We need a two-lane inspection workcell for our notebook battery customers, to check welded cell packs before they go into their cases. Today people do it with hand probes, and bad packs get through. One operator stands at one end and loads and unloads by hand. Bad packs must end up apart from the good ones without the operator sorting them. The cell should hold at least two rejects before anyone clears it. A pack put in backwards must never be tested. We want one good pack every 10 s on average. The electrical test takes about 3 s of that: voltage and resistance of each of the three cell groups, plus reading the pack's code. It runs two shifts, so worn contacts must change without rewiring.

The pack is nine 18650 cells, 198 x 56 x 18.4 mm, up to 1 kg. A bare board stands 22 mm out of one end, with four pads 8 wide and 14 long at 9 mm pitch across the pack. Totes roll in at 735 mm height, and empty cases should be at hand. Packs should be laid down 850 to 1050 mm above the floor. With doors shut, everything has to fit in 2.7 x 1.9 m, under cable trays at 2.5 m. Keep it under 450 kg for the upstairs floor. Guards go to ISO 14120. From the next machine you get 220 V single phase (1200 W at most), 0.5 MPa air in a 10 mm hose, and the line signals.

We'll build about 12 a year. Aim for 45,000 dollars each in parts and shop hours. We have the usual special-machine shop: mills, lathes, a router, saws, welding, laser and press brake, printers. Outside firms do castings, moulding, gears, coating, circuit boards and catalogue motion parts.

**Design reasoning**

**What the pack and the operator ask for**

1. **Time.** Two packs may take 20 s, and 6 s of that is testing. The rest is motion and hands.
2. **Aim.** Four-wire measurement needs two contacts on each 8 mm pad. With contacts 4.5 mm apart and 1.3 mm tips, each tip has 4 − 2.25 − 0.65 = 1.1 mm to the pad's edge across the pack. Along the pack there is over 6 mm. Sideways guidance therefore matters most.
3. **Loads.** A nest carries 157 N of clamp, 16 N of probes and 10 N of pack, about 185 N. The machine has to be safe and well aimed more than strong.

**Getting packs in and out**

4. **Lanes side by side, 370 mm apart.** Two test stations one behind the other would need a second 610 mm hood. That takes the 2.40 m length to 3.01 m, over the limit.
5. **Shuttles with three stops.** Each nest loads at x = 330, is tested at 930 and stops at 720 to give up a bad pack. An air cylinder has only two natural ends, so each shuttle gets a 200 W servo and a 16 x 10 ball screw.
   - At 3000 rpm it runs 500 mm/s and gives 0.64 × 2π / 0.010 × 0.9 = 360 N.
   - Full-speed energy, rotating parts included, is estimated at 4.3 J. A 0.2 s ramp then needs about 86 N plus friction.
   - 400 W servos would put the connected load near 1700 W, over the 1200 W limit.
6. **Guidance.** One size 20 rail with two carriages 210 mm apart carries each shuttle. The clamp presses over the carriage under the nest and the probes between the two. The rail lies against three dowels.
7. **Mechanism under the deck.** Two 10 mm risers come up through 16 mm slots, so a pack dropped while loading lands on polycarbonate. No cable rides on a shuttle: a fixed sensor looks up through a hole in the waiting nest.
8. **End of travel.** A limit sensor trips 8 mm past the stroke, 17 mm before the urethane buffer. At 200 N/mm the buffer takes 4.3 J in about 6.6 mm.

**Keeping hands out**

9. **Powered gates.** The nearest gripper finger works 110 mm behind the hood's front. At a hand speed of 2 m/s, a light curtain would have to stop everything in 55 ms. A comb backed by a clear pane closes each opening and lifts 75 mm. The hood's notch is then the limit, 33.6 mm above the pack.
10. **Closing force.** At 0.3 MPa the 16 mm cylinder pulls 45 N. With about 15 N of gate weight that makes 60 N, under the 75 N allowed for a powered guard. Gates move only while both shrouded start buttons are held.
11. **Loss of air or power.** Pilot checks hold every cylinder where it stands. They sit in the manifold, though, so a torn tube would drop the lift above the rests: its checks must move to the cylinder's ports.

**Touching the pads**

12. **Nest.** Milled acetal, to be ordered in a static-dissipative grade because the bare board lies on it; the model names only plain acetal so far. Play is 0.3 mm a side, which leaves 0.8 mm of the 1.1 mm for everything else. The board has a seat at one end only. A reversed pack's board rides 4.6 mm high and the sensor misses it.
13. **Clamp, then probes.** Both are guided cylinders on one 40 x 80 cross member, its 80 side upright. The probes touch after 26 mm of their 30 mm stroke, so the plungers go in 4 of their 6.3 mm. A code reader beside each clamp looks across at its pack.
14. **One instrument for both lanes.** A second would save 3 s, needed only if hands take more than the 7.9 s left to them, and it is a costly item. Relays in a chain connect one cell group at a time and cannot join two. Each probe lead is fused at the head.

**Taking bad packs away**

15. **A gripper on a traverse.** A red lamp and a returned pack would leave the sorting to the operator. Suction cups want a flat, and the pack's top is a row of round cells. Two fingers with rubber pads hold 2 × 60 × 0.42 = 50 N against 10 N of pack. At the jaw guides, the peak of 75 N × 0.14 m = 10.5 N m compares with 30 allowed.
16. **Lift.** A 20 mm guided cylinder pulls up with 118 N. Gripper, fingers and pack weigh about 4 kg, or 39 N.
17. **Traverse.** It uses a longer screw of the same size and the shuttle's bearings, blocks and slider. An in-line motor would end 13 mm from the near door, so it sits beside the screw on a 1:1 belt.
18. **Three rests, 80 mm apart.** Open fingers reach 42 mm from the middle and the next pack starts at 52, which leaves 10 mm, or over 7 if that pack lies to one side of its rest.

**Frame, floor and supplies**

19. **T-slot profile, not a welded frame.** At 12 a year it needs only sawing, drilling and tapping, with no painting or machining after welding. The 10 mm base plate is aluminium at 54 kg. In steel it would weigh 157 kg and take the cell from 406 kg to 509, over the limit.
20. **Stack light.** It hangs on the side of a hood post and tops out at 2202 mm.
21. **Cables.** Contactors and drives sit in a closed cabinet in the base. Screened probe leads go down the far column, away from motor leads. Eight tubes and leads reach the lift and gripper through a drag chain on the bridge.

**How the pieces are made**

- Frame members: sawn profile. Where two join end to side, one is cross-drilled for the hex key or the screw and the other tapped M8 in its extruded bore.
- Guards, decks, doors and tray: 5 mm polycarbonate, routed flat. The tray is bonded.
- Base plate and axis beds: routed aluminium plate. Each bed's dowel holes are cut in one set-up, so rail and blocks line up.
- Bearing blocks, sliders and housings: milled 6061. Three sliders a cell is 36 a year, too few to pay for a casting pattern. The fixed block's seat and lip are cut in one set-up.
- Head and gripper plates: milled 6061. Tool holders and bed feet: sawn flat bar, drilled.
- Probe blocks: phenolic laminate, with probe and dowel holes reamed in one set-up.
- Gate combs, base shelves and fingers: laser-cut. Covers, brackets and control box: laser-cut and folded.
- Gripper posts: turned stainless bar.
- Relay boards: from a board house.
- Bought: servos, screws, rails, cylinders, gripper, valves, safety parts, instrument, computer, feet and ducts.

**Order of assembly and service**

1. Build the base frames and join them. Fit feet, shelves, air set, valves and drive cabinet.
2. Screw down the base plate. Build each shuttle axis on the bench and mount it.
3. Lower the guard frame over the shuttles, then fit pedestals and nests.
4. Erect the bridge. Fit gates and heads, then traverse, lift and gripper.
5. Fit rear deck, hood frame, reject shelf, panels, control box and doors.
6. Add the tray stand. Wire, pipe and teach.

For service, a probe head comes off with four screws and one plug, and dowels put it back in place. The loading deck slides out past the harness through open slots.

**Check against the brief**

- One good pack per 10 s: to be tested. Gates 1.5 s, shuttles 2.8, clamps 0.6, probes 1.2 and tests 6 make 12.1 s a pair, leaving 7.9 s for hands. A reject adds 5 to 7 s.
- Rejects held: met, three. The controller must keep a fourth inside, its gate shut, until the rests are cleared: handed back in its nest, as the model still has it, it would rely on a person and could end up among the good ones. Its lane stands still meanwhile.
- Reversed pack not tested: met by seat and sensor. Its board lies 220 mm from the sensor's hole and from the probes.
- Contacts changed without rewiring: met, four screws and one plug a head.
- Pack and pads: to be tested. The 0.8 mm left for aim is to be proven when the heads are set.
- Loading height: met, 948 mm (850 to 1050).
- Totes: met, rollers at 735 mm.
- Cases at hand: to be tested. The case tray stands beyond the rollers, 650 mm to the side of the middle button.
- Space: met, 2.40 x 1.72 m (2.7 x 1.9) with the screen at its widest, 2.20 m high (2.5).
- Mass under 450 kg: to be tested. A piece-by-piece sum gives 406 kg without cables, which leaves 44 kg for them and for errors in the bought parts' weights. A rougher estimate gave only 355, so the first cell gets weighed.
- 220 V, 1200 W: to be tested. Three servos 600, 24 V supply 240, computer 200, instrument 30 and monitor 25 make 1095 W of ratings, which leaves only 105 W for losses in drives and supply if all run at full load together. The losses may well be higher, so the controller must never run all three servos at once, which takes 200 W off.
- Air at 0.5 MPa: met for the forces above. At 0.4 MPa, below which no cycle starts, the lift still pulls 94 N against 39.
- ISO 14120: gate force met at 60 N; the whole guard is to be assessed, above all its openings and reach distances to ISO 13857.
- 45,000 dollars: not costed. Part prices and shop hours must be added up before release. The shared axis parts, single instrument, sawn frame and lack of tooling serve it.
- Other weak spots: the long traverse screw, 932 mm between bearings and about 13 mm at its root, whirls near 2800 rpm, under the 3000 it is run at. It must be held to 2200 rpm, which adds about 1 s to a reject, or be made thicker. The gripper hangs 105 mm ahead of the lift's rods, so its sag at full stroke needs measuring.

design.py (build123d, millimetres) builds the pieces and their assembly, and ends with product, the parts list, where each made piece names the folder of its shop programs. Part 1 of 5:

FILE: design.py
"""Two-lane inspection workcell for welded cell packs.

x runs along the lanes from the loading end, y across them, z up from the floor.
Sizes come first, then the made pieces, the bought ones, the layout (which places each copy,
bolts it on and so fills the pieces' hole tables), the cables and the product.
"""
import math
from collections import defaultdict, namedtuple
from contextlib import contextmanager
from functools import partial
from itertools import count

from build123d import *


# ---------------------------------------------------------------- sizes

# T-slot profile, slot 8
GRID = 40
HALF = GRID / 2
HEAVY = 2 * GRID
SLOT_OPEN, SLOT_LIP, SLOT_WIDE, SLOT_STRAIGHT, SLOT_DEEP, SLOT_FLOOR = 8.2, 4.5, 20, 8.6, 12, 13.2
CORE_BORE, PROFILE_R, PROFILE_WALL, CORNER_VOID = 6.8, 3, 1.6, 6.8
KEY_HOLE = 7  # lets the hex key through to a joint screw

# Base
LENGTH, WIDTH = 1710, 1170
BASE_LOW, BASE_TOP = 50, 570
BAY_FLOOR, BAY_TOP = BASE_LOW + HEAVY, BASE_TOP - HEAVY
FOOT_PLATE_T, FOOT_H = 12, 28
FOOT_SINK = 5  # the screw heads lie within the foot plate, so that a spanner swings round the lock nut
SHELF_T, SHELF_GAP, SHELF_NOTCH = 2.5, 2, (100, 42)  # the rear shelf's round notch: y and radius
SHELF_L, SHELF_W = (LENGTH - 3 * HEAVY) / 2 - 2 * SHELF_GAP, WIDTH - 2 * SHELF_GAP
SHELF_TOP = BAY_FLOOR + SHELF_T
BOTTOM_DUCT_X, END_DUCT_X, LOWER_HUB_X, MAINS_X = 150, 135, 780, 930
PLATE_T = 10
PLATE_TOP = BASE_TOP + PLATE_T
PLATE_SCREWS = (200, 640, 1070, 1510)
LOAD_WAY, WAY_R = (1580, 130, 110, 60), 8  # windows for cables: x, y, length, width
COLUMN_WAY, MOTOR_WAYS, WAY_D = (960, 120, 44, 72), ((470, 130), (470, 470)), 50
HARNESS_WAY, PROBE_WAY = (532, 1058), (960, 965)
CABINET, CABINET_AT, CABINET_T, CABINET_LID = (600, 300, 180), (1260, 950), 1.5, 15  # length, height, depth; x of its middle, y of its back
CABINET_STUD, DRIVE_PLATE, STUD_HOLE = 10, (540, 260), 6.6  # wide holes take up the scatter of the cabinet's studs
RELAY_BOX, RELAY_BOX_AT, RELAY_BOSS = (260, 150, 50), (1400, 720), 8

# Guards and hood
DECK, ROOF = 920, 1780
HOOD_FRONT, HOOD_REAR = 570, 1180
HOOD_L, HOOD_H = HOOD_REAR - HOOD_FRONT, ROOF - DECK
GATE_RAIL_Z = 1068
PANEL = 5
DECK_TOP = DECK + PANEL
GUARD_H = DECK - PLATE_TOP
GUARD_PITCH, GUARD_POST_SCREW = 365, 745
DOOR_GAP = 3
DOOR_W, DOOR_H = HOOD_L - 2 * (GRID + DOOR_GAP), HOOD_H - GRID - 2 * DOOR_GAP
HINGE_MID, HINGE_PITCH, HINGE_STAND, HINGE_SCREWS = 1322, 327, 4, (-20, 0, 20)
HANDLE_AT, HANDLE_SPAN = (1075, 1265), 70
DOOR_SWITCH_X, DOOR_SWITCH_L = 940, 100
ANGLE, ANGLE_T, ANGLE_L, ANGLE_SCREWS = 25, 2, 780, (-360, -120, 120, 360)  # a door's stiffener, and its stop on the post
REAR_RAILS_Y = (400, 770)
REJECT_SHELF = (612, 805, 288, 355)  # x, y, length, width
REJECTS_Y, REST_X, REST_W, REST_H, REST_DEEP = (1040, 960, 880), (-108, 152), 60, 25, 3  # a rejected pack is let go 1 above its pocket's floor
STATION_Z, STATION_Y = 735, (700, 870, 1040)  # start, stop and start buttons at the loading end
REAR_STOP, MAIN_SWITCH_Z = (62, 1130), 835

# Lanes
LANES = (360, 730)
MID = sum(LANES) / 2
LANE_RAIL_OUT = 95
LOAD_X, SHUTTLE_STROKE, OVERRUN, TRIP = 330, 600, 25, 8  # a limit trips 8 past the stroke, 17 before the buffer
TEST_X = LOAD_X + SHUTTLE_STROKE
RISER_V, RISER_L, TOOL_T = 62, 120, 10
DECK_SLOT_W, DECK_SLOT_START = 16, 228
PEDESTAL_Z, PEDESTAL_L, PEDESTAL_W = 932, 300, 180
NEST_L, NEST_W, NEST_T, NEST_DEEP, NEST_PLAY = 280, 170, 14, 8, 0.3
DOWEL_X, DOWEL_V, DOWEL_FIT, DOWEL_SLOT = NEST_L / 2 - 18, -45, 6.02, 9  # one dowel stands in a slot, since acetal grows with heat
CELL_D, CELL_L, CELL_PITCH, CELL_GAP = 18.4, 65, 18.8, 0.5  # 18650, three long by three wide
PACK_L, PACK_W, PACK_H = 3 * CELL_L + 2 * CELL_GAP + 2, 2 * CELL_PITCH + CELL_D, CELL_D
TONGUE_L, TONGUE_V, TONGUE_LOW, TONGUE_TOP = 22, (-12, 28), 3.4, 5  # the protection board at one end, with a pad for each of the four cell nodes
PADS_AT = (PACK_L / 2 + TONGUE_L / 2, sum(TONGUE_V) / 2)
PACK_Z = PEDESTAL_Z + TOOL_T + NEST_T - NEST_DEEP
PEEP_V, PEEP_D = 25, 6  # the nest sensor looks up through this hole at the board, so it misses a pack that is turned round
INSIDE_X = 860  # a sensor sees the pedestal here for as long as all of it is in the hood
NOTCH_W, NOTCH_TOP = 190, 1000

# Screw axes, in their own frame: u along the screw from its fixed shoulder, v across, w up from the bed
BED_T, BED_V = 12, (-105, 45)
RAIL_W, RAIL_H, RAIL_WAIST, RAIL_PITCH, RAIL_SINK = 20, 17.5, 14.6, 60, 8.5  # profile rail, size 20
CARRIAGE_L, CARRIAGE_STEEL, CARRIAGE_W, CARRIAGE_TOP, CARRIAGE_GAP, CARRIAGE_HOLES = 77.5, 50.5, 44, 30, 4.6, (36, 32)
SCREW_V, SCREW_W, SCREW_D, LEAD = -64, 36, 16, 10
NUT_D, NUT_L, NUT_FLANGE, NUT_FLANGE_T, NUT_FLATS, NUT_PCD = 28, 57, 48, 10, 40, 38
BLOCK_T, BLOCK_W, BLOCK_H, BLOCK_FEET, BLOCK_BOLTS = 20, 76, 66, 58, 34
FIXED_BEARING, FREE_BEARING = (12, 28, 8), (10, 26, 8)  # 7001 and 6000: bore, outside, width
PAIR = 2 * FIXED_BEARING[2]
BLOCK_LIP, LIP_BORE, SHIM, SPIGOT = BLOCK_T - PAIR, 23, 0.3, 3
FIXED_T, BLOCK_DOWELS, HOUSING_SCREWS = BLOCK_T + SPIGOT, 32, 46
JOURNAL_THREAD, DRIVE_END_D, DRIVE_END_L = 10, 10, 20
SLIDER_L, SLIDER_TOP, SLIDER_NOSE = 52, 75, (-90, 12, 60)  # nose: outer v, lower and upper w
BUFFER_D, BUFFER_L, BUFFER_AT = 16, 30, (-35, 46)  # 200 N/mm: the 4.3 J of full speed take 7 of the 15 that it can give
END_ROOM = BLOCK_LIP + BUFFER_L + SLIDER_L / 2
COVER_T, COVER_R, COVER_DROP = 1.5, 2, 59
FLAG_L, FLAG_H, FLAG_LOW = 40, 52, 2
FLAG_T, FLAG_GAP = 6, 2  # the flag stands proud, so that the steel carriages pass beyond the sensor's range
SENSOR_V, SENSOR_U = CARRIAGE_W / 2 + FLAG_T + FLAG_GAP, END_ROOM + OVERRUN - TRIP - FLAG_L / 2  # the middle of its face
SHUTTLE_U0, SHUTTLE_THREAD, SHUTTLE_BED = 445, SHUTTLE_STROKE + 2 * (END_ROOM + OVERRUN), (-220, 790)
BED_FOOT_H, BED_FOOT_W, BED_FEET = 40, 30, (-180, 250, 640)
BED_Z = PLATE_TOP + BED_FOOT_H + BED_T
SLIDER_AHEAD, SPACER_BEHIND = 200, 10  # from the nest's middle
CARRIAGE_PLATE_Z = BED_Z + SLIDER_TOP
RISER_H = PEDESTAL_Z - CARRIAGE_PLATE_Z - TOOL_T
HOUSING_L, HOUSING_BORE, HOUSING_LIP = 50, 30, 6  # length and lip with the spigot
SERVO, SERVO_PILOT, SERVO_PCD, SERVO_SHAFT = 60, 50, 70, 14  # 200 W servo, frame 60
SHUTTLE_MOTOR_U = -100
TRAVERSE_STROKE, TRAVERSE_Y0, TRAVERSE_Z, TRAVERSE_BED = 800, 220, 1415, (-60, 940)
TRAVERSE_THREAD = TRAVERSE_STROKE + 2 * END_ROOM
RAILS = {"Shuttle": (-SLIDER_AHEAD - SPACER_BEHIND, SHUTTLE_THREAD), "Traverse": (0, TRAVERSE_THREAD)}  # 21 past the carriages where the buffers touch
HEAD_Y = 1010
BELT_CENTRES, BELT_W, PULLEY_TEETH, PULLEY_D = 140, 15, 20, 30.69  # HTD 380-5M-15
MOTOR_PLATE_L, MOTOR_PLATE_H, CASE_DEEP, CASE_WALL, CASE_R = 212, 72, 34, 9, 15
TENSION, SLOT_SINK = 2, 5.5  # the servo slides so far each way to set the belt
LOOP_X, LOOP_LOW, LOOP_HIGH, LOOP_FIXED, LOOP_BEND, LOOP_D = 915, 1534, 1666, 640, 400, 22  # the cable loop on the bridge
LOOP_BRACKET = (40, 70, 92)  # width, height, shelf

# Gates
GATE_X, GATE_W, GATE_LOW, GATE_TOP, GATE_STROKE = 555, 240, 928, 1088, 75
GATE_SHEET, HEADER_H, GATE_SCREW_PITCH = 2, 48, 95
GATE_SWITCH_V, TIE_MOUNTS_Y = 95, (489, 640, 990)
GATE_LEG, GATE_MID_LEG, GATE_OPEN_TOP = 36, 25, 1012
CARRIER_T, CARRIER_LEG, CARRIER_FOOT = 8, (98, 116), (126, 24)
GATE_FACE_Z, HANGER_W, HANGER_LOW, GATE_GUIDE = 802, 80, 720, 2  # deck and hood catch a gate that is pushed so far
GATE_CYLINDER_V = MID - LANES[0] - HALF - TOOL_T - 15

# Bridge and heads
COLUMN_X, COLUMNS_Y, COLUMN_TOP = 960, (200, 890), 1520
CROSS_Z = 1175
HEAD_FACE_Z, MOUNT_W, MOUNT_LOW = 1072, 120, 1090
HEAD_SCREWS = {"Probe": (24, 48), "Clamp": (36, 60)}  # along the cylinder's body; one mount takes either
CLAMP_STROKE, PROBE_STROKE, LIFT_STROKE, JAW_STROKE = 50, 30, 175, 6
HOLDER_T, HOLDER_W, HOLDER_H, PROBE_HOLDER_W, PROBE_HOLDER_H = 30, 84, 40, 68, 50
SHOE_L, PAD_D, PAD_H, PAD_SPAN = 110, 20, 12, 80
PROBE_BLOCK_T, PROBE_BLOCK_L, PROBE_OUT, PROBE_PITCH, PROBES, PROBE_D = 15, 58, 28, 4.5, 8, 2.5  # two probes to a pad
PROBE_TRAVEL, HOLDER_DOWELS, PROBE_DOWELS = 6.3, 24, 36
PROBE_OFFSET = TEST_X + PADS_AT[0] - (COLUMN_X + HALF + TOOL_T + HOLDER_T / 2)
PROBE_TOUCH = HEAD_FACE_Z - PROBE_HOLDER_H - PROBE_BLOCK_T - PROBE_OUT - PACK_Z - TONGUE_TOP  # the rest of the stroke presses the plungers in by 4
CLAMP_TOUCH = round(HEAD_FACE_Z - HOLDER_H - TOOL_T - PAD_H - PACK_Z - PACK_H, 1)  # the pads meet the pack 6 before the stroke ends
READERS_Y, PROBE_CLIPS_Z = (470, 620), (760, 1060)
LIFT_FACE_Z, LIFT_PLATE_W, LIFT_PLATE_Z = 1400, 90, (1385, 1620)
GRIP_X, HEAD_PLATE_X, HEAD_PLATE_W = 720, (640, 841), 84
POST_D, POST_L, POST_STUD, POST_GRID = 14, 65, 25, (96, 58)
GRIPPER_PLATE_T, GRIPPER_PLATE_L = 8, 120
GRIPPER_SIZE, JAW_DROP = (60, 90, 55), 92
FINGER_W, FINGER_H, FINGER_T, FINGER_TIP = 80, 120, 8, 1128  # lowered, the tips reach 4 under the cells' axes
FINGER_PAD, JAW_TOUCH = (76, 20, 2), 4  # the pads meet the pack 2 before the stroke ends
FINGER_OPEN = PACK_W / 2 + JAW_TOUCH + FINGER_PAD[2]

# Control box
BOX_W, BOX_H, BOX_DEEP, BOX_DOOR_DEEP, BOX_DOOR_GAP = 480, 420, 123, 25, 2
BOX_T, BOX_R, BOX_CORNER_GAP = 1.5, 1.5, 0.2
BOX_X, BOX_BACK, BOX_Z = HOOD_FRONT - PANEL - BOX_W / 2, 1055, 1490
BOX_FRONT = BOX_BACK + BOX_DEEP + BOX_DOOR_GAP + BOX_DOOR_DEEP
BACK_PLATE, BACK_PLATE_T = (440, 380), 2
BOX_WAY, BOX_PLUG = (532, 1148), (1132, 1318)  # the harness' x and y; a blind plug's y and z
BOARD, BOARD_T, BOARD_HOLES = (100, 70), 1.6, (90, 60)
BOARD_TERMINALS = {"supply": (32.5, 1), "select": (-27.5, 1), "probes": (-17, -1), "instrument": (27, -1)}  # x, and upper or lower edge
KEEPER_W, KEEPER_LEG, KEEPER_LIP = 56, 42, 20
LOCK_D, LOCK_FLATS, LOCK_IN, LOCK_GRIP, CAM_L, CAM_PLAY = 19, 16, 48, 30, 40, 1
DOUBLER, DOUBLER_T = (50, 56), 5
BUTTON_HOLE = 22.3  # 22 mm operators
VENT_Z, VENT_SIZE = 1454, 82

# Brackets and plates of sheet steel
SHEET_T = 2
BRACKET_T, BRACKET_R = 3, 3
AIR_PLATE, VALVE_PLATE = (250, 330, 230), (605, 280, 140)  # x, lowest z, width
MOTOR_BRACKET, MOTOR_GUSSET = (110, 55, 110), (44, 50)  # width, foot, height; the gusset's legs
LOAD_BRACKET, LOAD_BRACKET_AT = (215, 70, 186), (1542, 260)

# Tray, its stand and the side pocket
TRAY_X, TRAY_Y, TRAY_Z, TRAY_WALL_H = (-635, -10), (-230, 220), 925, 98
TRAY_WALLS = (-635, -415, -230, -15)
UPRIGHTS_X, UPRIGHT_Y, UPRIGHT_LOW = (-485, -165), -65, 440
TOP_BAR_L, STAND_BAR_Y, STAND_BAR_Z = 300, (-180, 550), 632
TRACKS_Y, TRACK_L, TIE_Z = (310, 530), 600, 140
LEGS_Y, LEG_LOW, LEG_SPACER = (200, 640), 40, 6
TRACK_Z = STAND_BAR_Z + GRID
ROLLERS, ROLLER_PITCH, ROLLER_D = 14, 40, 34
POCKET_X, POCKET_W, POCKET_DEEP, POCKET_H, POCKET_BACK = 365, 120, 50, 130, (184, 136)

# Things on the hood
DOCUMENT_FRAMES = {"Front document frame": (685, 290, 452, 1573), "Rear document frame": (685, 170, 547, 1645)}  # width, height, y, z
SWIVEL_AT, ARM_HEADING, ARM_REACH, ARM_RISE = (1222, 20, 1300), -50, 180, 305
MONITOR_W, MONITOR_H, MONITOR_BACK, VESA = 560, 335, 47, 100
LIGHT_OUT, LIGHT_FOOT_Z, LIGHT_POLE, LIGHT_D, LIGHT_BASE, LIGHT_TIER = 75, 1760, 230, 50, 76, 43

ROOF_WAY, BACK_WAY, FRONT_WAY, SMALL_WAY_D = (1115, 70), (75, 1235), (1105, 1105), 25  # cable holes in the clear panels
DECK_WAY, DECK_WAY_W = (BOX_WAY[0], 1100), 42  # a notch that is open to the rear, so that the deck comes off without unwiring

# Metric screws
PITCH = {3: 0.5, 4: 0.7, 5: 0.8, 6: 1, 8: 1.25, 12: 1.75}
REAM_STOCK = 0.2
HOLE_FLOOR = 2  # a tapped hole that would leave less under its pilot goes through
CLEARANCE = {3: 3.4, 4: 4.5, 5: 5.5, 6: 6.6, 8: 9}
HEADS = {"cap": ("ISO4762", {3: (5.5, 3, 2.5), 4: (7, 4, 3), 5: (8.5, 5, 4), 6: (10, 6, 5), 8: (13, 8, 6)}),  # diameter, height, key
         "button": ("ISO7380", {3: (5.7, 1.65, 2), 4: (7.6, 2.2, 2.5), 5: (9.5, 2.75, 3), 6: (10.5, 3.3, 4), 8: (14, 4.4, 5)})}
NUTS = {4: (7, 3.2), 5: (8, 4.7), 8: (13, 6.8)}  # ISO 4032: across flats, height
STOP_NUT_H, WIDE_WASHERS, WASHER_T = 6.2, {4: 12, 5: 15}, 1  # ISO 7040 M5; ISO 7093
DOWELS = {3: ("Probe dowel", 10), 4: ("Small dowel", 12), 6: ("Dowel", 16), 8: ("Slot dowel", 16)}  # ISO 2338: piece and length
LENGTHS = (6, 8, 10, 12, 16, 20, 25, 30, 35, 40, 45, 50, 55, 60, 65, 70)

X, Y, Z = Vector(1, 0, 0), Vector(0, 1, 0), Vector(0, 0, 1)
UP = (Align.CENTER, Align.CENTER, Align.MIN)
CUT = Mode.SUBTRACT


# ---------------------------------------------------------------- the list of pieces and their holes

PIECES, MAKERS, THICKNESS, BARS, FOLDS = {}, {}, {}, {}, {}
HOLES = defaultdict(set)
# kind: plain, sink (flat floor), ream, tap, or core (a thread in an extruded bore); drilled: depth of a tap's or reamer's pilot
Bore = namedtuple("Bore", "kind at along d depth drilled through")

PROFILE = ("aluminium 6063-T6", "#c4c8c8 anodised aluminium")  # the bars are bought anodised
ALUMINIUM = ("aluminium 6061-T6", "anodised aluminium")
CLEAR = ("PC", "clear")
CREAM = ("steel DC01", "#e6dcc0 paint")
CREAM_ALUMINIUM = ("aluminium 5052-H32", CREAM[1])
GALVANISED = ("galvanised steel DX51D", "zinc steel")
STAINLESS = ("stainless steel 304", "stainless steel")


def title(function):
    return function.__name__.removeprefix("make_").replace("_", " ").capitalize()


def made(material, finish, t=None, **words):
    """Enters a piece that the shop makes; t is the thickness of a flat one."""
    def enter(function):
        name = title(function)
        PIECES[name] = {"folder": name.lower().replace(" ", "_"), "material": material, "finish": finish, **words}
        MAKERS[name] = function
        if t:
            THICKNESS[name] = t
        return function
    return enter


def profile(w, h, length, closed=False):
    """Enters a length of T-slot profile; closed: its -y face shows no slots."""
    def enter(function):
        BARS[title(function)] = (w, h, length, closed)
        return made(*PROFILE)(function)
    return enter


def buy(name, function, article, material=None, finish=None, grams=None, **words):
    given = {"material": material, "finish": finish, "grams": grams}
    PIECES[name] = {"bought": article, **{key: value for key, value in given.items() if value}, **words}
    MAKERS[name] = function
    return name


def bought(*facts, **words):
    def enter(function):
        buy(title(function), function, *facts, **words)
        return function
    return enter


def thread(male, d, pitch, z0, z1):
    return {"male": male, "d": d, "pitch": pitch, "from": [0, 0, z0], "to": [0, 0, z1]}


# ---------------------------------------------------------------- features that many pieces share

def grid(a, b):
    return [(i * a / 2, j * b / 2) for i in (-1, 1) for j in (-1, 1)]


def block(x, y, z, mode=Mode.ADD, r=0, along=Axis.Z):
    """A box between three pairs of limits, its edges along one axis rounded by r."""
    box = Solid.make_box(x[1] - x[0], y[1] - y[0], z[1] - z[0], Plane((x[0], y[0], z[0])))
    add(box.fillet(r, box.edges().filter_by(along)) if r else box, mode=mode)


def rod(d, length, at=(0, 0, 0), along=Z, mode=Mode.ADD):
    with Locations(Plane(at, z_dir=along).location):
        Cylinder(d / 2, length, align=UP, mode=mode)


def both(half):
    return -half, half


def around(middle, size):
    return middle - size / 2, middle + size / 2


def spaced(length, pitch, number):
    """Places at one pitch, about the middle of a length."""
    return [(length + (2 * i + 1 - number) * pitch) / 2 for i in range(number)]


def cut_holes(name):
    """Cuts the holes that the layout has entered for this piece."""
    patterns = defaultdict(list)
    for hole in sorted(HOLES[name]):
        place = Plane(hole.at, z_dir=hole.along).location
        patterns[hole.d, hole.depth].append(place)
        if hole.drilled > hole.depth:
            patterns[hole.d - (REAM_STOCK if hole.kind == "ream" else PITCH[hole.d]), hole.drilled].append(place)
    for (d, depth), places in patterns.items():
        with Locations(*places):
            Cylinder(d / 2, depth, align=UP, mode=CUT)


def plate(name, x, y, r=2):
    """A flat piece between two pairs of limits, with round corners and its holes."""
    with BuildPart() as part:
        with BuildSketch():
            with Locations((sum(x) / 2, sum(y) / 2)):
                RectangleRounded(x[1] - x[0], y[1] - y[0], r) if r else Rectangle(x[1] - x[0], y[1] - y[0])
        extrude(amount=THICKNESS[name])
        cut_holes(name)
    return part.part


def angle_bar(name):
    """A length of equal angle along z, its heel on the axis."""
    with BuildPart() as part:
        with BuildSketch():
            Polygon((0, 0), (ANGLE, 0), (ANGLE, ANGLE_T), (ANGLE_T, ANGLE_T), (ANGLE_T, ANGLE), (0, ANGLE), align=None)
        extrude(amount=ANGLE_L / 2, both=True)
        cut_holes(name)
    return part.part


def slot_outline(skin=0):
    """A T-slot that opens toward +x from x = 0; skin leaves it shut."""
    side = [(-skin, SLOT_OPEN / 2), (-SLOT_LIP, SLOT_OPEN / 2), (-SLOT_LIP, SLOT_WIDE / 2), (-SLOT_STRAIGHT, SLOT_WIDE / 2), (-SLOT_DEEP, SLOT_FLOOR / 2)]
    return side + [(x, -y) for x, y in reversed(side)]


def profile_section(w, h, closed=False):
    web = HALF - SLOT_WIDE / 2 - PROFILE_WALL  # half the width of a hollow between two slots
    waist = HALF - SLOT_FLOOR / 2 - PROFILE_WALL  # the same, between two cores
    with BuildSketch() as section:
        RectangleRounded(w, h, PROFILE_R)
        with GridLocations(GRID, GRID, w // GRID, h // GRID):
            Circle(CORE_BORE / 2, mode=CUT)
        with GridLocations(w - 2 * PROFILE_WALL - CORNER_VOID, h - 2 * PROFILE_WALL - CORNER_VOID, 2, 2):
            Rectangle(CORNER_VOID, CORNER_VOID, mode=CUT)
        for turn, out, wide in ((0, w, h), (90, h, w), (180, w, h), (270, h, w)):
            with Locations(Rot(0, 0, turn) * Pos(out / 2, 0)):
                with GridLocations(0, GRID, 1, wide // GRID):
                    Polygon(*slot_outline(PROFILE_WALL if closed and turn == 270 else 0), align=None, mode=CUT)
                if wide > GRID:
                    floor = -HALF if out == GRID else -HALF - CORNER_VOID
                    side = [(-PROFILE_WALL, web), (-SLOT_STRAIGHT - 1, web), (-SLOT_DEEP - 1, waist), (floor, waist)]
                    Polygon(*side, *[(x, -y) for x, y in reversed(side)], align=None, mode=CUT)
        if w == h == HEAVY:
            Rectangle(*[2 * (HALF - CORNER_VOID - PROFILE_WALL)] * 2, mode=CUT)
    return section.sketch


def sawn(name):
    """A length of profile along z, with its tapped bores and cross holes."""
    w, h, length, closed = BARS[name]
    with BuildPart() as part:
        extrude(profile_section(w, h, closed), amount=length, dir=Z)
        cut_holes(name)
    return part.part


def folded(name, w, h, r, flanges, wrap=0):
    """Sheet with flanges folded up along z. w, h and the flanges' heights are outside sizes;
    flanges: {direction of the edge in degrees: height}; wrap lengthens them to close a box's corners."""
    t = THICKNESS[name]
    FOLDS[name] = (w, h, t, r, flanges, wrap)
    reach = {turn: size / 2 - (r + t if turn in flanges else 0) for turn, size in ((0, w), (90, h), (180, w), (270, h))}
    with BuildPart() as part:
        block((-reach[180], reach[0]), (-reach[270], reach[90]), (0, t))
        for turn, height in flanges.items():
            left, right = reach[(turn + 90) % 360], reach[(turn + 270) % 360]
            with BuildSketch(Plane.XZ.rotated((0, 0, turn)).offset(-left)):
                with Locations((reach[turn], r + t)):
                    Circle(r + t)
                    Circle(r, mode=CUT)
                    Rectangle(r + t, r + t, align=(Align.MIN, Align.MAX), mode=Mode.INTERSECT)
            extrude(amount=left + right)
            with Locations(Rot(0, 0, turn)):
                block((reach[turn] + r, reach[turn] + r + t), (-right - wrap, left + wrap), (r + t, height))
        cut_holes(name)
    return part.part


# ---------------------------------------------------------------- made pieces: frame

@profile(HEAVY, HEAVY, BASE_TOP - BASE_LOW, closed=True)
def make_base_post():
    return sawn("Base post")


@profile(HEAVY, HEAVY, BAY_TOP - BAY_FLOOR, closed=True)
def make_base_strut():
    return sawn("Base strut")


@profile(HEAVY, HEAVY, LENGTH - 2 * HEAVY, closed=True)
def make_base_side_rail():
    return sawn("Base side rail")


@profile(HEAVY, HEAVY, WIDTH - 2 * HEAVY)
def make_base_end_rail():
    return sawn("Base end rail")


@profile(GRID, GRID, LENGTH - 2 * HEAVY)
def make_shelf_rail():
    return sawn("Shelf rail")


@profile(GRID, GRID, GUARD_H)
def make_guard_post():
    return sawn("Guard post")


@profile(GRID, GRID, LENGTH - 2 * GRID)
def make_guard_sill():
    return sawn("Guard sill")


@profile(GRID, GRID, LENGTH - 2 * GRID)
def make_deck_rail():
    return sawn("Deck rail")


@profile(GRID, GRID, WIDTH - 2 * GRID)
def make_cross_rail():
    return sawn("Cross rail")


@profile(GRID, GRID, WIDTH - 2 * GRID)
def make_deck_cross_rail():
    return sawn("Deck cross rail")


@profile(GRID, GRID, HOOD_REAR - 2 * GRID)
def make_lane_rail():
    return sawn("Lane rail")


@profile(GRID, GRID, LENGTH - GRID - HOOD_REAR)
def make_rear_rail():
    return sawn("Rear rail")


@profile(GRID, GRID, HOOD_H)
def make_hood_post():
    return sawn("Hood post")


@profile(GRID, GRID, HOOD_L - 2 * GRID)
def make_door_lintel():
    return sawn("Door lintel")


@profile(GRID, HEAVY, COLUMN_TOP - PLATE_TOP)
def make_column():
    return sawn("Column")


@profile(GRID, HEAVY, COLUMNS_Y[1] - COLUMNS_Y[0] - HEAVY)
def make_cross_member():
    return sawn("Cross member")


@profile(GRID, GRID, TRACK_Z + HALF - LEG_LOW)
def make_stand_leg():
    return sawn("Stand leg")


@profile(GRID, GRID, TRACK_Z + HALF - LEG_LOW)
def make_outer_leg():
    return sawn("Outer leg")


@profile(GRID, GRID, LEGS_Y[1] - LEGS_Y[0] - GRID)
def make_leg_bar():
    return sawn("Leg bar")


@profile(GRID, GRID, TRACK_L)
def make_track_rail():
    return sawn("Track rail")


@profile(GRID, GRID, STAND_BAR_Y[1] - STAND_BAR_Y[0])
def make_stand_bar():
    return sawn("Stand bar")


@profile(GRID, GRID, TRAY_Z - GRID - UPRIGHT_LOW)
def make_tray_upright():
    return sawn("Tray upright")


@profile(GRID, GRID, TOP_BAR_L)
def make_tray_arm():
    return sawn("Tray arm")


@profile(GRID, GRID, UPRIGHTS_X[1] - UPRIGHTS_X[0] - GRID)
def make_tray_tie():
    return sawn("Tray tie")


@made(*ALUMINIUM, t=FOOT_PLATE_T)
def make_foot_plate():
    return plate("Foot plate", both(GRID), both(GRID), PROFILE_R)


@made(*ALUMINIUM, t=LEG_SPACER)
def make_leg_spacer():
    return plate("Leg spacer", both(HALF), both(HALF))


@made(*CREAM_ALUMINIUM, t=SHELF_T)
def make_front_shelf():
    return plate("Front shelf", (0, SHELF_L), (0, SHELF_W))


@made(*CREAM_ALUMINIUM, t=SHELF_T)
def make_rear_shelf():
    with BuildPart() as part:
        with BuildSketch():
            RectangleRounded(SHELF_L, SHELF_W, 2, align=Align.MIN)
            with Locations((SHELF_L, SHELF_NOTCH[0])):
                Circle(SHELF_NOTCH[1], mode=CUT)
        extrude(amount=SHELF_T)
        cut_holes("Rear shelf")
    return part.part


@made("aluminium 6061-T6", "#8d9296 aluminium", t=PLATE_T)
def make_mechanism_plate():
    with BuildPart() as part:
        with BuildSketch():
            RectangleRounded(LENGTH, WIDTH, PROFILE_R, align=Align.MIN)
            for x, y, length, width in (LOAD_WAY, COLUMN_WAY):
                with Locations((x, y)):
                    RectangleRounded(length, width, WAY_R, mode=CUT)
        extrude(amount=PLATE_T)
        cut_holes("Mechanism plate")
    return part.part


# ---------------------------------------------------------------- made pieces: clear guards

@made(*CLEAR, t=PANEL)
def make_near_guard():
    return plate("Near guard", (0, LENGTH), (0, GUARD_H))


@made(*CLEAR, t=PANEL)
def make_far_guard():
    return plate("Far guard", (0, LENGTH), (0, GUARD_H))


@made(*CLEAR, t=PANEL)
def make_end_guard():
    return plate("End guard", both(WIDTH / 2), (0, GUARD_H))


@made(*CLEAR, t=PANEL)
def make_station_guard():
    """The guard at the loading end; it carries the operator's buttons."""
    return plate("Station guard", both(WIDTH / 2), (0, GUARD_H))


@made(*CLEAR, t=PANEL)
def make_loading_deck():
    """The risers, the gates' legs and the harness come up through slots that are open to the rear."""
    with BuildPart() as part:
        with BuildSketch():
            with Locations((-PANEL, -PANEL)):
                RectangleRounded(HOOD_FRONT + PANEL, WIDTH + 2 * PANEL, 2, align=Align.MIN)
            with Locations(*[(HOOD_FRONT, lane + v) for lane in LANES for v in both(RISER_V)]):
                SlotOverall(2 * (HOOD_FRONT - DECK_SLOT_START), DECK_SLOT_W, mode=CUT)
            with Locations((HOOD_FRONT, LANES[0] + sum(CARRIER_LEG) / 2), (HOOD_FRONT, LANES[1] - sum(CARRIER_LEG) / 2)):
                RectangleRounded(2 * (HOOD_FRONT - GATE_X + GATE_GUIDE), CARRIER_LEG[1] - CARRIER_LEG[0] + 8, 4, mode=CUT)
            with Locations((HOOD_FRONT, DECK_WAY[1])):
                RectangleRounded(2 * (HOOD_FRONT - DECK_WAY[0]) + WAY_D, DECK_WAY_W, WAY_R, mode=CUT)
        extrude(amount=PANEL)
        cut_holes("Loading deck")
    return part.part


@made(*CLEAR, t=PANEL)
def make_rear_deck():
    """Its tongue lies on the cross rail, between the hood's posts and under the hood's back."""
    with BuildPart() as part:
        with BuildSketch() as flat:
            with Locations((0, -PANEL)):
                Rectangle(LENGTH + PANEL - HOOD_REAR - 1, WIDTH + 2 * PANEL, align=Align.MIN)
            with Locations((0, GRID + 4)):
                Rectangle(GRID + 1, WIDTH - 2 * (GRID + 4), align=(Align.MAX, Align.MIN))
            fillet(flat.vertices(), 3.5)
        extrude(amount=PANEL)
        cut_holes("Rear deck")
    return part.part


@made(*CLEAR, t=PANEL)
def make_hood_front():
    with BuildPart() as part:
        with BuildSketch():
            RectangleRounded(WIDTH, ROOF - DECK_TOP, 2, align=(Align.MAX, Align.MIN))
            with Locations(*[(-lane, 0) for lane in LANES]):
                RectangleRounded(NOTCH_W, 2 * (NOTCH_TOP - DECK_TOP), 6, mode=CUT)
        extrude(amount=PANEL)
        cut_holes("Hood front")
    return part.part


@made(*CLEAR, t=PANEL)
def make_hood_back():
    return plate("Hood back", (0, WIDTH), (0, ROOF - DECK_TOP))


@made(*CLEAR, t=PANEL)
def make_roof():
    return plate("Roof", (-PANEL, HOOD_L + PANEL), (0, WIDTH))


@made(*CLEAR, t=PANEL)
def make_door():
    return plate("Door", (0, DOOR_W), (0, DOOR_H))


@made(*PROFILE)
def make_door_stiffener():
    return angle_bar("Door stiffener")


@made(*PROFILE)
def make_door_stop():
    return angle_bar("Door stop")


@made(*CLEAR, t=PANEL)
def make_reject_shelf():
    """It is notched for the far door's lower switch."""
    x0, y0, length, width = REJECT_SHELF
    with BuildPart() as part:
        with BuildSketch():
            RectangleRounded(length, width, 2, align=Align.MIN)
            with Locations((HOOD_FRONT + HOOD_REAR - DOOR_SWITCH_X - x0, width)):
                RectangleRounded(DOOR_SWITCH_L + 6, 2 * (y0 + width - WIDTH + GRID + 2), 4, mode=CUT)
        extrude(amount=PANEL)
        cut_holes("Reject shelf")
    return part.part


REST_POCKET, REST_R, REST_LEAD_IN = (both(PACK_L / 2 + 2), both(REST_W / 2 - 3)), 4, 1


@made("acetal (POM)", "black plastic", t=REST_H)
def make_reject_rest():
    """A shallow pocket keeps the pack in its place; the fingers and the pack's board stay above the rim."""
    with BuildPart() as part:
        block(REST_X, both(REST_W / 2), (0, REST_H))
        block(*REST_POCKET, (REST_H - REST_DEEP, REST_H), CUT, r=REST_R)
        chamfer(part.faces().sort_by(Axis.Z)[-1].inner_wires()[0].edges(), REST_LEAD_IN)
        cut_holes("Reject rest")
    return part.part


@made(*CLEAR, t=PANEL)
def make_tray_floor():
    return plate("Tray floor", TRAY_X, TRAY_Y, 0)


@made(*CLEAR, t=PANEL)
def make_tray_divider():
    return plate("Tray divider", (TRAY_Y[0], TRAY_Y[1] - PANEL), (0, TRAY_WALL_H), 0)


@made(*CLEAR, t=PANEL)
def make_tray_back():
    return plate("Tray back", TRAY_X, (0, TRAY_WALL_H), 0)


@made(*CLEAR, t=PANEL)
def make_pocket_back():
    return plate("Pocket back", both(POCKET_BACK[0] / 2), (0, POCKET_BACK[1]))


@made(*CLEAR, t=PANEL)
def make_pocket_front():
    return plate("Pocket front", both(POCKET_W / 2), (0, POCKET_H), 0)


@made(*CLEAR, t=PANEL)
def make_pocket_side():
    return plate("Pocket side", (0, POCKET_DEEP), (0, POCKET_H), 0)


@made(*CLEAR, t=PANEL)
def make_pocket_floor():
    return plate("Pocket floor", both(POCKET_W / 2 - PANEL), (0, POCKET_DEEP), 0)


# ---------------------------------------------------------------- made pieces: screw axes

@made(*ALUMINIUM, t=BED_T)
def make_shuttle_bed():
    return plate("Shuttle bed", SHUTTLE_BED, BED_V, 3)


@made(*ALUMINIUM, t=BED_T)
def make_traverse_bed():
    return plate("Traverse bed", TRAVERSE_BED, BED_V, 3)


@made(*ALUMINIUM, t=BED_FOOT_H)
def make_bed_foot():
    return plate("Bed foot", both(BED_FOOT_W / 2), BED_V, 0)


@made(*ALUMINIUM, t=FIXED_T)
def make_fixed_block():
    """Holds the pair of 7001 bearings and their shim against a lip; the mouth of their bore centres what shuts them in. z is the screw's axis."""
    with BuildPart() as part:
        block(both(BLOCK_W / 2), (-SCREW_W, BLOCK_H - SCREW_W), (0, FIXED_T))
        rod(LIP_BORE, FIXED_T, mode=CUT)
        rod(FIXED_BEARING[1], SPIGOT + PAIR + SHIM, mode=CUT)  # H7
        chamfer(part.edges().filter_by(GeomType.CIRCLE).sort_by(Axis.Z)[0], 0.4)
        cut_holes("Fixed block")
    return part.part


@made(*ALUMINIUM, t=BLOCK_T)
def make_free_block():
    """The 6000 bearing floats in its bore."""
    with BuildPart() as part:
        block(both(BLOCK_W / 2), (-SCREW_W, BLOCK_H - SCREW_W), (0, BLOCK_T))
        rod(FREE_BEARING[1], BLOCK_T, mode=CUT)  # H7
        chamfer(part.edges().filter_by(GeomType.CIRCLE).sort_by(Axis.Z)[0], 0.4)
        cut_holes("Free block")
    return part.part


@made(*ALUMINIUM)
def make_slider():
    """Sits on a carriage, its shoulder against the carriage's reference edge, and reaches under the cover to the ball nut."""
    outer, low, high = SLIDER_NOSE
    side = CARRIAGE_W / 2
    with BuildPart() as part:
        with BuildSketch(Plane.YZ):
            Polygon((side, CARRIAGE_TOP), (side, SLIDER_TOP), (-side, SLIDER_TOP), (-side, high), (outer, high), (outer, low),
                    (-side, low), (-side, CARRIAGE_TOP), align=None)
        extrude(amount=SLIDER_L / 2, both=True)
        rod(NUT_D, SLIDER_L, (-SLIDER_L / 2, SCREW_V, SCREW_W), X, CUT)  # H7 for the ball nut
        chamfer(part.edges().filter_by(GeomType.CIRCLE).sort_by(Axis.X)[0], 0.4)
        cut_holes("Slider")
    return part.part


@made(*ALUMINIUM, t=SLIDER_TOP - CARRIAGE_TOP)
def make_carriage_spacer():
    """Milled to the slider's height."""
    return plate("Carriage spacer", both(SLIDER_L / 2), both(CARRIAGE_W / 2), 0)


SPIGOT_D = FIXED_BEARING[1] - 0.02


@made(*ALUMINIUM, t=HOUSING_L - SPIGOT)
def make_coupling_housing():
    """Carries the motor; its spigot enters the bearings' bore, and shuts them in."""
    with BuildPart() as part:
        block(both(SERVO / 2), both(SERVO / 2), (0, HOUSING_L - SPIGOT))
        rod(SPIGOT_D, HOUSING_L)
        rod(LIP_BORE, HOUSING_L, mode=CUT)
        rod(HOUSING_BORE, HOUSING_L - HOUSING_LIP, mode=CUT)  # H7 for the motor's pilot
        chamfer(part.edges().filter_by(GeomType.CIRCLE).sort_by(Axis.Z)[0], 0.4)
        cut_holes("Coupling housing")
    return part.part


@made(*STAINLESS, t=FLAG_T)
def make_limit_flag():
    return plate("Limit flag", both(FLAG_L / 2), (0, FLAG_H))


@made("aluminium 5052-H32", "anodised aluminium", t=COVER_T)
def make_shuttle_cover():
    return folded("Shuttle cover", SHUTTLE_THREAD + 2 * PAIR, BLOCK_W + COVER_R + COVER_T, COVER_R, {90: COVER_DROP})


@made("aluminium 5052-H32", "anodised aluminium", t=COVER_T)
def make_traverse_cover():
    return folded("Traverse cover", TRAVERSE_THREAD + 2 * PAIR, BLOCK_W + COVER_R + COVER_T, COVER_R, {90: COVER_DROP})


@made("steel DC01", "#5d5f5c paint", t=BRACKET_T)
def make_motor_bracket():
    width, foot, height = MOTOR_BRACKET
    return folded("Motor bracket", width, height, BRACKET_R, {270: foot})


@made("steel DC01", "#5d5f5c paint", t=BRACKET_T)
def make_motor_gusset():
    """Welded into the bracket's bend."""
    foot, height = MOTOR_GUSSET
    heel, toe = BRACKET_R + 1, 5
    with BuildPart() as part:
        with BuildSketch():
            Polygon((heel, 0), (foot, 0), (foot, toe), (toe, height), (0, height), (0, heel), align=None)
        extrude(amount=BRACKET_T)
    return part.part


CASE_X = ((BELT_CENTRES - MOTOR_PLATE_L) / 2, (BELT_CENTRES + MOTOR_PLATE_L) / 2)
CASE_INSIDE = ((CASE_X[0] + CASE_WALL, CASE_X[1] - CASE_WALL), both(MOTOR_PLATE_H / 2 - CASE_WALL))

SERVO_BOLTS = [(BELT_CENTRES + x, y) for x, y in grid(*[SERVO_PCD / math.sqrt(2)] * 2)]
MOTOR_SLOTS = ((SERVO_PILOT + 0.2, TOOL_T, [(BELT_CENTRES, 0)]), (CLEARANCE[5], TOOL_T, SERVO_BOLTS), (10, SLOT_SINK, SERVO_BOLTS))  # width, depth, places


@made(*ALUMINIUM, t=TOOL_T)
def make_motor_plate():
    """Shuts the traverse's bearings in and carries its servo beside the screw, in slots that set the belt."""
    with BuildPart() as part:
        block(CASE_X, both(MOTOR_PLATE_H / 2), (0, TOOL_T), r=3)
        rod(LIP_BORE, TOOL_T, mode=CUT)
        for width, depth, places in MOTOR_SLOTS:
            with BuildSketch():
                with Locations(*places):
                    SlotCenterToCenter(2 * TENSION, width)
            extrude(amount=depth, mode=CUT)
        cut_holes("Motor plate")
    return part.part


@made(*ALUMINIUM, t=CASE_DEEP)
def make_belt_case():
    with BuildPart() as part:
        block(CASE_X, both(MOTOR_PLATE_H / 2), (0, CASE_DEEP), r=3)
        block(*CASE_INSIDE, (0, CASE_DEEP), CUT, r=CASE_R)
        cut_holes("Belt case")
    return part.part


@made(*CLEAR, t=PANEL)
def make_belt_case_lid():
    return plate("Belt case lid", CASE_X, both(MOTOR_PLATE_H / 2), 3)


@made(*GALVANISED, t=SHEET_T)
def make_loop_bracket():
    width, height, shelf = LOOP_BRACKET
    return folded("Loop bracket", width, height, SHEET_T, {90: shelf})


# ---------------------------------------------------------------- made pieces: shuttles and gates

@made(*ALUMINIUM, t=TOOL_T)
def make_carriage_plate():
    return plate("Carriage plate", (-RISER_L / 2 - 10, SLIDER_AHEAD + 30), both(RISER_V + TOOL_T / 2), 3)


@made(*ALUMINIUM, t=TOOL_T)
def make_riser():
    return plate("Riser", both(RISER_L / 2), both(RISER_H / 2), 0)


@made(*ALUMINIUM, t=TOOL_T)
def make_pedestal():
    return plate("Pedestal", both(PEDESTAL_L / 2), both(PEDESTAL_W / 2), 6)


NEST_POCKET, NEST_LEAD_IN, NEST_R = (both(PACK_L / 2 + NEST_PLAY), both(PACK_W / 2 + NEST_PLAY)), 1, 2.5
FINGER_ROOM = (both(FINGER_W / 2 + 4), both(FINGER_OPEN + FINGER_T + 4))
TONGUE_SEAT = ((PACK_L / 2 - TONGUE_L, PACK_L / 2 + TONGUE_L + 2), (TONGUE_V[0] - 1, PACK_W / 2 + NEST_PLAY))


@made("acetal (POM)", "black plastic", t=NEST_T)
def make_nest():
    """The pack's board has a seat at one end only: turned round, it rides 4.6 high on the nest's top."""
    floor = NEST_T - NEST_DEEP
    with BuildPart() as part:
        block(both(NEST_L / 2), both(NEST_W / 2), (0, NEST_T), r=6)
        block(*NEST_POCKET, (floor, NEST_T), CUT, r=NEST_R)
        chamfer(part.faces().sort_by(Axis.Z)[-1].inner_wires()[0].edges(), NEST_LEAD_IN)
        block(*FINGER_ROOM, (floor, NEST_T), CUT, r=NEST_R)
        block(*TONGUE_SEAT, (floor + TONGUE_LOW, NEST_T), CUT, r=NEST_R)
        with BuildSketch():
            with Locations((DOWEL_X, DOWEL_V)):
                SlotOverall(DOWEL_SLOT, DOWEL_FIT)
        extrude(amount=NEST_T, mode=CUT)
        cut_holes("Nest")
    return part.part


@made(*CLEAR, t=PANEL)
def make_gate_pane():
    """Shuts the comb's openings from behind."""
    return plate("Gate pane", both(GATE_W / 2), (0, GATE_TOP - GATE_LOW))


@made("stainless steel 304", "#e8cf16 paint", t=GATE_SHEET)
def make_gate_comb():
    opening = (GATE_W - GATE_MID_LEG) / 2 - GATE_LEG
    with BuildPart() as part:
        with BuildSketch() as flat:
            Rectangle(GATE_W, GATE_TOP - GATE_LOW, align=(Align.CENTER, Align.MIN))
            with GridLocations(opening + GATE_MID_LEG, 0, 2, 1):
                Rectangle(opening, 2 * (GATE_OPEN_TOP - GATE_LOW), mode=CUT)
            fillet(flat.vertices(), 2)
        extrude(amount=GATE_SHEET)
        cut_holes("Gate comb")
    return part.part


@made("stainless steel 304", "#968a78 stainless steel", t=GATE_SHEET)
def make_gate_header():
    return plate("Gate header", both(GATE_W / 2), (-HEADER_H, 0))


CARRIER_H = GATE_TOP - GATE_FACE_Z - CARRIER_T


@made(*ALUMINIUM, t=CARRIER_T)
def make_gate_carrier():
    """A beam behind the header, on one leg that goes down through the deck. A short leg at its other end
    keeps fingers out of the gap between the gate and the hood."""
    inner, outer = CARRIER_LEG
    toe, toe_h = CARRIER_FOOT
    beam, sill = CARRIER_H - HEADER_H, CARRIER_H - (GATE_TOP - GATE_LOW)
    with BuildPart() as part:
        with BuildSketch() as flat:
            Polygon((inner, 0), (toe, 0), (toe, toe_h), (outer, toe_h), (outer, CARRIER_H), (-outer, CARRIER_H),
                    (-outer, sill), (-inner, sill), (-inner, beam), (inner, beam), align=None)
            fillet([v for v in flat.vertices() if v.Y > 0], 4)
        extrude(amount=CARRIER_T)
        cut_holes("Gate carrier")
    return part.part


@made(*ALUMINIUM, t=CARRIER_T)
def make_gate_foot():
    return plate("Gate foot", both(34), (CARRIER_LEG[0] - GATE_CYLINDER_V, 13))


@made(*ALUMINIUM, t=TOOL_T)
def make_gate_hanger():
    return plate("Gate hanger", both(HANGER_W / 2), (0, DECK - 5 - HANGER_LOW), 3)


# ---------------------------------------------------------------- made pieces: heads

@made(*ALUMINIUM, t=TOOL_T)
def make_head_mount():
    return plate("Head mount", both(MOUNT_W / 2), (0, CROSS_Z + GRID - MOUNT_LOW), 3)

@made(*ALUMINIUM, t=HOLDER_H)
def make_tool_holder():
    return plate("Tool holder", both(HOLDER_W / 2), both(HOLDER_T / 2), 0)


@made(*ALUMINIUM, t=PROBE_HOLDER_H)
def make_probe_holder():
    return plate("Probe holder", both(PROBE_HOLDER_W / 2), both(HOLDER_T / 2), 0)


@made(*ALUMINIUM, t=TOOL_T)
def make_clamp_shoe():
    return plate("Clamp shoe", both(HOLDER_W / 2), both(SHOE_L / 2), 3)


@made("phenolic laminate", "#8a5a2b plastic", t=PROBE_BLOCK_T)
def make_probe_block():
    return plate("Probe block", both(PROBE_HOLDER_W / 2), (-HOLDER_T / 2, PROBE_BLOCK_L - HOLDER_T / 2), 3)


@made(*ALUMINIUM, t=TOOL_T)
def make_lift_plate():
    return plate("Lift plate", [TRAVERSE_Z - z for z in reversed(LIFT_PLATE_Z)], both(LIFT_PLATE_W / 2), 3)


@made(*ALUMINIUM, t=TOOL_T)
def make_head_plate():
    return plate("Head plate", [x - GRIP_X for x in HEAD_PLATE_X], both(HEAD_PLATE_W / 2), 3)


POST_RELIEF = (6, 3)  # diameter and width of the thread's relief


@made("stainless steel 303", "stainless steel", threads=[thread(True, 8, PITCH[8], POST_L + POST_RELIEF[1], POST_L + POST_STUD)])
def make_gripper_post():
    neck, neck_w = POST_RELIEF
    top = POST_L + POST_STUD
    with BuildPart() as part:
        with BuildSketch(Plane.XZ):
            Polygon((0, 0), (POST_D / 2, 0), (POST_D / 2, POST_L), (neck / 2, POST_L), (neck / 2, POST_L + neck_w), (4, POST_L + neck_w),
                    (4, top - 1), (3, top), (0, top), align=None)
        revolve(axis=Axis.Z)
        cut_holes("Gripper post")
    return part.part


@made(*ALUMINIUM, t=GRIPPER_PLATE_T)
def make_gripper_plate():
    return plate("Gripper plate", both(GRIPPER_PLATE_L / 2), both(HEAD_PLATE_W / 2), 3)


@made("aluminium 6061-T6", "#8e908e anodised aluminium", t=FINGER_T)
def make_finger():
    return plate("Finger", both(FINGER_W / 2), (0, FINGER_H))


# ---------------------------------------------------------------- made pieces: control box and brackets

@made(*CREAM, t=BOX_T)
def make_control_box():
    return folded("Control box", BOX_W, BOX_H, BOX_R, dict.fromkeys((0, 180, 90, 270), BOX_DEEP), BOX_R - BOX_CORNER_GAP)


@made(*CREAM, t=BOX_T)
def make_box_door():
    with BuildPart() as part:
        add(folded("Box door", BOX_W, BOX_H, BOX_R, dict.fromkeys((0, 180, 90, 270), BOX_DOOR_DEEP), BOX_R - BOX_CORNER_GAP))
        with BuildSketch():
            with Locations((LOCK_IN - BOX_W / 2, 0)):  # the flats keep the lock's barrel from turning
                Circle(LOCK_D / 2 + 0.15)
                Rectangle(2 * LOCK_D, LOCK_FLATS + 0.3, mode=Mode.INTERSECT)
        extrude(amount=BOX_T, mode=CUT)
    return part.part


@made("mild steel S235", CREAM[1], t=DOUBLER_T)
def make_box_doubler():
    """Welded into a corner of the box, it leads an outer bolt's load into the top or bottom wall."""
    return plate("Box doubler", both(DOUBLER[0] / 2), both(DOUBLER[1] / 2), 0)


@made(*GALVANISED, t=BRACKET_T)
def make_lock_keeper():
    return folded("Lock keeper", KEEPER_W, KEEPER_LEG, BRACKET_R, {90: KEEPER_LIP})


@made(*GALVANISED, t=BACK_PLATE_T)
def make_back_plate():
    return plate("Back plate", both(BACK_PLATE[0] / 2), both(BACK_PLATE[1] / 2), 5)


@made("FR4", "green plastic", t=BOARD_T)
def make_relay_board():
    """Six changeover relays in two chains put one cell group at a time on the instrument's four leads, and can join no two."""
    return plate("Relay board", both(BOARD[0] / 2), both(BOARD[1] / 2), 0)


@made(*CREAM, t=SHEET_T)
def make_air_set_plate():
    return plate("Air set plate", (0, AIR_PLATE[2]), (0, BAY_TOP + GRID - AIR_PLATE[1]), 5)


@made(*CREAM, t=SHEET_T)
def make_valve_plate():
    return plate("Valve plate", (0, VALVE_PLATE[2]), (0, BAY_TOP + GRID - VALVE_PLATE[1]), 5)


@made("aluminium 6061-T6", "aluminium", t=5)
def make_drive_plate():
    return plate("Drive plate", both(DRIVE_PLATE[0] / 2), both(DRIVE_PLATE[1] / 2), 5)


@made("steel DC01", "#cdb99b paint", t=BRACKET_T)
def make_load_bracket():
    width, foot, height = LOAD_BRACKET
    return folded("Load bracket", width, height, BRACKET_R, {270: foot})


# ---------------------------------------------------------------- bought pieces: fasteners

def hexagon(across, z0, z1, mode=Mode.ADD):
    add(Solid.extrude(Face(Wire.make_polygon([Vector(across / math.sqrt(3), 0, z0).rotate(Axis.Z, 60 * i) for i in range(6)])), (0, 0, z1 - z0)), mode=mode)


def ring(bore, outside, height):
    with BuildPart() as part:
        rod(outside, height)
        rod(bore, height, mode=CUT)
    return part.part


def socket_screw(head, d, length):
    across, height, key = HEADS[head][1][d]
    with BuildPart() as part:
        rod(across, height) if head == "cap" else Cone(across / 2, across / 3, height, align=UP)
        hexagon(key, height * 0.45, height, CUT)
        rod(d, length, along=-Z)
    return part.part


def hexagon_nut(d, across, height):
    with BuildPart() as part:
        hexagon(across, 0, height)
        rod(d, height, mode=CUT)
    return part.part


def hammer_nut(d):
    """Its head lies under the lips at z = 0, across the slot; two round corners let it turn in, and two sprung feet press it to the lips."""
    length, width, under, bevel, neck = 19, 7.8, 5, 2.5, 2.2
    with BuildPart() as part:
        with BuildSketch(Plane.YZ):
            side = [(length / 2, 0), (length / 2, bevel - under), (length / 2 - bevel, -under)]
            Polygon(*side, *[(-y, z) for y, z in reversed(side)], align=None)
        extrude(amount=width / 2, both=True)
        for size, height, mode in ((length, -under, Mode.INTERSECT), (width, neck, Mode.ADD)):
            with BuildSketch() as plan:
                Rectangle(width, size)
                fillet([v for v in plan.vertices() if v.X * v.Y > 0], 3.5)
            extrude(amount=height, mode=mode)
        for y in both(4.8):
            rod(2.4, SLOT_DEEP - SLOT_LIP, (0, y, 0), -Z)
        Cylinder(d / 2, 4 * under, mode=CUT)
    return part.part


def pin(d, length, along=Z):
    with BuildPart() as part:
        rod(d, length, along=along)
    return part.part


for size in (5, 6):
    buy(f"Hammer nut M{size}", partial(hammer_nut, size), f"sprung hammer nut for profile 40, slot 8, M{size}, steel, which stays put in an upright slot", "mild steel", "zinc steel", 5.5,
        threads=[thread(False, size, PITCH[size], 2.2, -5)])
for size in NUTS:
    buy(f"Nut M{size}", partial(hexagon_nut, size, *NUTS[size]), f"ISO4032 M{size}")
buy("Foot lock nut", partial(hexagon_nut, 12, 18, 6), "ISO4035 M12")
buy("Bearing shim", partial(ring, 22, FIXED_BEARING[1] - 0.1, SHIM), f"shim ring DIN 988 22 x 28 x {SHIM}, chosen so that the pair is clamped", "steel", "bright steel", 0.6)
buy("Bearing spacer", partial(ring, 22, FIXED_BEARING[1] - 0.1, SPIGOT), f"spacer ring 22 x 28 x {SPIGOT}, faces ground", "steel", "bright steel", 5.4)
for size, (name, length) in DOWELS.items():
    buy(name, partial(pin, size, length), f"ISO2338 {size}x{length}")
for size, outside in WIDE_WASHERS.items():
    buy(f"Wide washer M{size}", partial(ring, size + 0.3, outside, WASHER_T), f"large washer {size + 0.3} x {outside} x {WASHER_T}, ISO 7093", "steel", "zinc steel", outside / 14)
buy("Set screw", partial(pin, 4, 5, -Z), "ISO4026 M4x5")
BOSS_L = 10
buy("Weld boss", partial(ring, 5, 12, BOSS_L), f"weld-on boss 12 x {BOSS_L}, tapped M5, steel", "mild steel", CREAM[1], 8, threads=[thread(False, 5, PITCH[5], 0, BOSS_L)])


@bought("bearing lock nut M12 x 1, 19 x 7, with locking screw and brass pad", "steel", "blackened steel", 9, threads=[thread(False, 12, 1, 0, 7)])
def make_bearing_lock_nut():
    with BuildPart() as part:
        rod(19, 7)
        block(both(8.5), both(10), (0, 7), Mode.INTERSECT)
        rod(12, 7, mode=CUT)
        rod(3, 2, (0, 8, 4), Y, CUT)
    return part.part


@bought("ISO7040 M8")
def make_post_nut():
    across, height = NUTS[8]
    with BuildPart() as part:
        hexagon(across, 0, height)
        rod(11.5, 9.2)
        rod(8, 9.2, mode=CUT)
    return part.part


@bought("ISO7040 M5")
def make_stop_nut():
    across, height = NUTS[5]
    with BuildPart() as part:
        hexagon(across, 0, height)
        rod(7.5, STOP_NUT_H)
        rod(5, STOP_NUT_H, mode=CUT)
    return part.part


LUG = "crimp ring terminal M5, blue, 1.5-2.5 mm2"
LUG_T, LUG_NECK, LUG_BARREL, LUG_SLEEVE, TOOTHED_T = 0.8, 7.3, 4, 10.5, 1
buy("Toothed washer", partial(ring, 5.3, 10, TOOTHED_T), "serrated lock washer DIN 6798 A5.3", "spring steel", "zinc steel", 0.3)  # drawn flat


EARTH_PLATE, EARTH_PLATE_T = (14, 22), 2


@bought(f"earthing plate {EARTH_PLATE[0]} x {EARTH_PLATE[1]} x {EARTH_PLATE_T} for slot 8 and M5, hardened, with teeth that cut the anodising", "spring steel", "zinc steel", 6)
def make_earthing_plate():  # drawn without its teeth
    with BuildPart() as part:
        block(both(EARTH_PLATE[0] / 2), both(EARTH_PLATE[1] / 2), (0, EARTH_PLATE_T), r=2)
        rod(5.3, EARTH_PLATE_T, mode=CUT)
    return part.part


@bought(LUG, "copper, tinned", "tin", 0.76)
def make_earth_lug():
    with BuildPart() as part:
        rod(9.5, LUG_T)
        block((0, LUG_NECK - 0.2), both(1.7), (0, LUG_T))
        rod(5.3, LUG_T, mode=CUT)
        add(Plane((LUG_NECK - 0.8, 0, LUG_BARREL / 2), z_dir=X).location * ring(LUG_BARREL - 2 * LUG_T, LUG_BARREL, 4.8))
    return part.part


@bought(LUG, "PVC", "blue plastic", 0.09)
def make_lug_sleeve():
    with BuildPart() as part:
        rod(4.9, LUG_SLEEVE, (LUG_NECK, 0, LUG_BARREL / 2), X)
        fillet(part.edges().sort_by(Axis.X)[-1], 0.2)
        rod(LUG_BARREL + 0.06, LUG_SLEEVE, (LUG_NECK, 0, LUG_BARREL / 2), X, CUT)
    return part.part


def clip_sizes(d):
    """Height of the cable's axis, and how far the screw stands beside it."""
    return d / 2 + 3, d / 2 + 8


CLIP_T = 1.5


def cable_clip(name, d):
    """The cable runs along y."""
    height, beside = clip_sizes(d)
    with BuildPart() as part:
        rod(d + 2 * CLIP_T, 12, (0, -6, height), Y)
        block((0.3 * d, beside + 7), both(6), (0, CLIP_T))
        block((0.3 * d, d / 2 + CLIP_T), both(6), (0, height))
        rod(d, 12, (0, -6, height), Y, CUT)
        cut_holes(name)
    return part.part


MAINS_D, PROBE_LEAD_D = 10, 6
for name, size in (("Loop clip", LOOP_D), ("Mains clip", MAINS_D), ("Probe lead clip", 2 * PROBE_LEAD_D)):
    buy(name, partial(cable_clip, name, size), f"lined P-clip {size}, 12 wide, for M5", "steel", "zinc steel", size / 2)
